**Rack cable lacing bar**

**Who needs it and why**
- Installers of 19 in equipment racks need a bar across the two rails, to which they tie the cables behind panels, switches and amplifiers.
- The rack should carry the cables' weight, not the connectors.

**What it must fit**
- EIA-310 rails: screw holes 465.1 mm apart, within 1.6 mm; at least 450 mm clear between the rails; overall width 482.6 mm, within 1 mm.
- Rails with round holes, or with 9.5 mm square holes and cage nuts.
- The installer's own 10-32, 12-24, M5 or M6 rack screws.

**Targets**
- Plugs need at least 25 mm clear between the rail face and the cable support. Nothing may stand more than 45 mm off the rail face.
- It can be fitted with the cables held outside the rails or in toward the equipment.
- At least 320 mm of straight length for ties, with no edge that can cut a cable jacket.
- No more than 15 mm high, so that the next rail holes stay usable.
- 20 N of cable at the middle: no more than 4 mm of sag, and no permanent set.
- No more than 150 g.
- Ten bars fit a carton of 500 x 150 x 25 mm inside.

**Environment**
- Indoor equipment rooms, for years at a time. Black, to match rack hardware, and free of rust.

**Volume and cost**
- 100,000 bars a year.
- Factory cost of no more than 1.20 dollars a bar, without screws.

**Maker**
- A wire-forming shop with its own coating line.
- Its forming machine can bend round sections only, and its punches are round.

# The design

**What hanging cable does to the bar**

1. **The ends must resist roll as well as weight.** With 20 N at the middle, each rail carries 10 N. The cables hang off the rail face, so they also try to roll the bar about the line through its screws. With the support's centre 34.9 mm out, that is 10 x 34.9 = 349 N·mm at each end. A flat seat under a tightened screw can hold this. With 5.6 mm from the screw to the edge of the flat, it takes 349 / 5.6 = 62 N of clamping.

**One rod from rail to rail**

2. **The bar is a single bent rod with its ends pressed flat.** I weigh two alternatives.
   - A folded sheet strip is stiff for its mass, but it has two long sheared edges exactly where the cables lie. They would need hemming or rounding, and this is a wire shop.
   - A rod with welded end plates has a good round span, but adds 200,000 plates and 200,000 welds a year. With a cost target of 1.20 dollars, I avoid both.
   
   The rod can't simply be drilled: an M6 clearance hole is wider than the rod. Pressing the ends flat makes the width from metal that is already there.

3. **The rod is 6.35 mm, in cold-drawn C10C cold-heading steel.** I take the worst case, ends free to tilt at the screws.
   - Sag is FL³/48EI = 20 x 465.1³ / (48 x 205,000 x 79.8) = 2.6 mm.
   - Stress is (20 x 465.1 / 4) / 25.1 = 93 MPa, against a yield of roughly 300 MPa.
   - A 5 mm rod would sag 6.7 mm. A 7 mm rod would bring the bar to about 151 g.
   - Aluminium at 6.35 mm would sag about 7.5 mm.
   
   The low-carbon grade is also ductile enough to be flattened and bent cold.

**Standing off the rail, and still packing in tens**

4. **The front of the span is 38.1 mm from the rail face.** That leaves 38.1 - 6.35 = 31.75 mm clear behind it. Turned round, the bar sits on the other face of its 2.54 mm tabs, and the clear depth is 29.2 mm. Both are above 25 mm, and both positions stay inside 45 mm.

5. **The legs slope at 49 degrees to the span.** Steep legs give a longer span; shallow legs let the bars nest.
   - At 60 degrees, coated bars nest 13.1 mm apart, and ten take 156 mm. The carton has 150 mm.
   - At 30 degrees, the straight span is only 307 mm.
   - At 49 degrees, the pitch is 6.55 / cos 49° = 10.0 mm, ten bars take 128 mm, and the straight span is 352 mm.

6. **The bends have centre-line radii of 19 mm at the span and 7 mm at the tabs.** The tight bend at the tab saves length: with 19 mm there too, the span would lose 11 mm. Its inside radius is 3.8 mm, just over half the rod's diameter. The 30 mm of straight leg between the bends gives the machine room to grip.

**A flat that seats on a square hole**

7. **Each tab is 2.54 mm thick and 12.45 mm high.** Pressing keeps the section's area nearly constant, so thickness sets height.
   - Pressed to 3.1 mm, the tab would be about 10.2 mm high and cover a 9.5 mm square hole by only 0.35 mm above and below.
   - Pressed to 2.1 mm, it would be about 15.1 mm high, over the limit.
   - At 2.54 mm it covers the hole by 1.47 mm above and below.
   
   The long edges keep a 0.6 mm radius from the press.

8. **The flat is 18 mm long, and the round section returns before the bend.** The machine can't bend a flat, so a 7.62 mm shoulder brings the tab back to full round first. With the bar centred, the 18 mm seats a washer of up to 16 mm without it riding up the shoulder.

9. **The tab is flush with the back of the rod.** With the span facing out, nothing projects behind the rail face. Turned round, the shoulder projects up to 3.8 mm past the seating face and must drop between the rails. It starts 223.3 mm from the bar's centre, and the rail's edge is at 225 mm or more.

**Taking up the rails' error**

10. **Each tab has a slot of 10 x 6.8 mm, lying along the bar.** The slots' centres are 465.1 mm apart.
    - Coating takes about 0.2 mm, leaving 9.8 x 6.6 mm, which passes M6 and the smaller screws.
    - An M6 screw can move 1.9 mm either way. Rail tolerance uses 0.8 mm at each end, and the rest takes up forming error. A round hole would give only 0.3 mm.
    - There is 2.8 mm of metal above and below the slot, and 3.75 mm at the tip.

11. **The finish is black powder coat.** It gives the colour and the rust protection in one layer, on the shop's own line.

**Making**

The bar is formed in one pass on the wire former, then deburred and coated.

- Straighten the wire and cut it to length.
- Press both ends flat, in one plane, with sloped shoulders.
- Pierce each slot with three strokes of a 6.8 mm round punch, 1.6 mm apart. This leaves cusps about 0.1 mm high on each side, so the narrowest coated width is about 6.4 mm.
- Make the four bends, all in one plane, with overbend for springback.
- Deburr the slots and tips at both ends, on both faces, with a rotating abrasive brush. The installer's fingers hold the tabs, and sharp tools alone don't keep burrs off them.
- Clean, hang by a slot, powder coat and bake.
- Check overall width, slot spacing and tab flatness on a fixture, then nest ten to a carton.

**Bought parts**

- Steel wire and powder only. Screws, washers, cage nuts and ties are the installer's.

**Fitting to the rack**

1. Clip in cage nuts if the rails have square holes.
2. Hold the tabs on the rails, at the middle hole of a rack unit, and start both screws with their washers.
3. Centre the bar and tighten.
4. Tie the cables to the span.

**Check against the brief**

- Overall width 482.6 mm within 1 mm: 482.8 mm coated as drawn, which leaves 0.8 mm for forming error. Whether the four bends hold that isn't shown; the shop must work out its tolerance before release.
- Hole spacing and screw sizes: met, with 1.9 mm of movement either way for M6.
- Clear depth of 25 mm: met, 31.75 mm facing out and 29.2 mm facing in.
- No more than 45 mm off the rail: met, 38.3 mm coated.
- Fits either way round: met when centred, with about 1.6 mm between shoulder and rail edge on the narrowest rack.
- Straight length of 320 mm: met, 352 mm.
- No cutting edge at the ties: met, the span is plain round rod.
- Height of 15 mm: met, about 12.65 mm coated.
- Sag of 4 mm under 20 N: met, 2.6 mm by calculation.
- No permanent set: met by calculation, 93 MPa in the rod; to be confirmed by a load test.
- Mass of 150 g: met, about 125 g.
- Ten to a carton: met, 128 mm of the 150 mm.
- Black: met. Free of rust: to be tested.
- Cost of 1.20 dollars: not costed. One piece, stock wire, one forming pass and no welds serve it; deburring 200,000 tabs a year adds to it. Wire, powder and labour are still to be priced.
- 100,000 bars a year: not shown. It needs the shop's times for forming, deburring and coating.

**Trade-offs I accept**

- The bar is no handle. By the same worst-case sum, the rod yields near 65 N at the middle.
- On the end hole of a rack unit, the coated tab reaches 6.32 mm of the 6.35 mm to the unit's boundary. If the bar drops by the slot's clearance, it overhangs by about 0.3 mm on an M6 screw and 0.9 mm on a 10-32. A 16 mm washer overhangs by 1.65 mm even when centred. The middle hole avoids this, so the fitting steps call for it.
- A 9.5 mm screw head laps the slot by only 1.35 mm on each side, so it needs a washer.
- Facing in, an off-centre bar can touch a rail's edge before the slots stop it.

design.py (build123d, millimetres) builds the pieces and their assembly, and ends with product, the parts list, where each made piece names the folder of its shop programs. Its other words: bodies: what moves as one, the first standing still; order: each copy with the way it comes from, and how far; stands: false if it is held, hung or bolted down; mounted: what a wall, door or bench holds; part_of: the larger machine; carries: the load of its use; yearly: how many are made in a year; spec: the ratings, loads, sizes and flows of such a product; tools: tool points with their payload.

FILE: design.py
"""Round cable lacing bar for 19 in racks: one steel rod, cranked, with a flat slotted tab at each end."""
from math import cos, radians, sin

from build123d import *


# Rack faces, EIA-310. The rails' faces lie in y = 0, and the span stands off toward -y.
WIDTH = 482.6
HOLE_PITCH = 465.1
SLOT_L = 10
SLOT_W = 6.8  # 6.6 when coated: the clearance hole for M6, which passes 10-32, 12-24 and M5 rack screws too

# Rod
ROD_D = 6.35
DEPTH = 38.1  # rail face to the front of the span
LEG_ANGLE = 49
SPAN_BEND_R = 19  # on the centre line
TAB_BEND_R = 7  # on the centre line

# Tabs, left as pressed but for deburring. Both faces are flat across the rail, so the offset can face either way.
TAB_L = 18  # seats a 16 mm washer
TAB_W = 1.96 * ROD_D
TAB_T = 0.4 * ROD_D  # flush with the rod's back, so that the round bend clears the rail
EDGE_R = 0.6  # the bulge of the squeezed edges
# The wire former can't carry a flat round a bend.
SHOULDER_L = 1.2 * ROD_D

# Centre line
ANGLE = radians(LEG_ANGLE)
END_L = TAB_L + SHOULDER_L
LEG_L = (DEPTH - ROD_D - (SPAN_BEND_R + TAB_BEND_R) * (1 - cos(ANGLE))) / sin(ANGLE)
SPAN_L = WIDTH - 2 * (END_L + (SPAN_BEND_R + TAB_BEND_R) * sin(ANGLE) + LEG_L * cos(ANGLE))
SPAN_Y = ROD_D / 2 - DEPTH

CABLE_LOAD = 20  # newtons at mid-span


def make_lacing_bar():
    tip = Plane((WIDTH / 2, -TAB_T / 2, 0), x_dir=(0, 1, 0), z_dir=(1, 0, 0))
    rod_end = Plane((WIDTH / 2 - END_L, -ROD_D / 2, 0), x_dir=(0, 1, 0), z_dir=(1, 0, 0))
    with BuildPart() as bar:
        # Pressed tab
        with BuildSketch(tip):
            RectangleRounded(TAB_T, TAB_W, EDGE_R)
        tab = extrude(amount=-TAB_L)

        # Shoulder: the tab's two faces narrow to points on the round, and its edges spread round it
        corners = (-5, 5, 60, 120, 175, 185, 240, 300, 355)
        rim = Wire([Edge.make_circle(ROD_D / 2, rod_end, *arc) for arc in zip(corners, corners[1:])])
        loft([Face(rim), tab.faces().sort_by(Axis.X)[0]])

        # Round rod: the leg with its two bends, and half of the span
        with BuildLine():
            tab_bend = JernArc(rod_end.origin, (-1, 0), TAB_BEND_R, LEG_ANGLE)
            leg = PolarLine(tab_bend @ 1, LEG_L, 180 + LEG_ANGLE)
            span_bend = JernArc(leg @ 1, leg % 1, SPAN_BEND_R, -LEG_ANGLE)
            Line(span_bend @ 1, (0, SPAN_Y))
        sweep(bar.faces().sort_by(Axis.X)[0])

        # Slot for the rack screw
        with BuildSketch(Plane.XZ), Locations((HOLE_PITCH / 2, 0)):
            SlotOverall(SLOT_L, SLOT_W)
        extrude(amount=TAB_T, mode=Mode.SUBTRACT)

        mirror(about=Plane.YZ)
    return bar.part


if __name__ == "__main__":
    lacing_bar = make_lacing_bar()
    assembly = Compound(children=[
        Location((0, 0, TAB_W / 2)) * lacing_bar,  # Lacing bar-1
    ])

product = {
    "name": "Rack cable lacing bar, 1.5 in offset",
    "yearly": 100000,
    "pieces": {"Lacing bar": {
        "folder": "lacing_bar",
        "material": "cold-heading steel C10C",  # cold-drawn C1008 to C1018 wire
        "finish": "black paint",  # black powder coat
    }},
    "bodies": {"bar": ["Lacing bar-1"]},
    "order": [{"put": ["Lacing bar-1"]}],
    "stands": False,
    "mounted": ["Lacing bar-1"],  # held at its two tabs only, by the installer's rack screws
    "part_of": "19 in equipment rack",
    "carries": [{"on": ["Lacing bar-1"], "newtons": CABLE_LOAD}],
    "spec": {
        "size": [WIDTH, DEPTH, TAB_W],
        "grams": 125,
        "mates": [["Lacing bar-1", "rack 19 1U"]],  # it takes one hole of each rail, and a quarter of the unit's height
        "swap": {"pull": [0, -1, 0], "grip": "Lacing bar-1", "tools": True},  # two rack screws are undone, which are not supplied with it
        "loads": [{"on": "Lacing bar-1", "newtons": CABLE_LOAD, "way": [0, 0, -1], "at": [0, SPAN_Y, TAB_W / 2]}],
    },
}
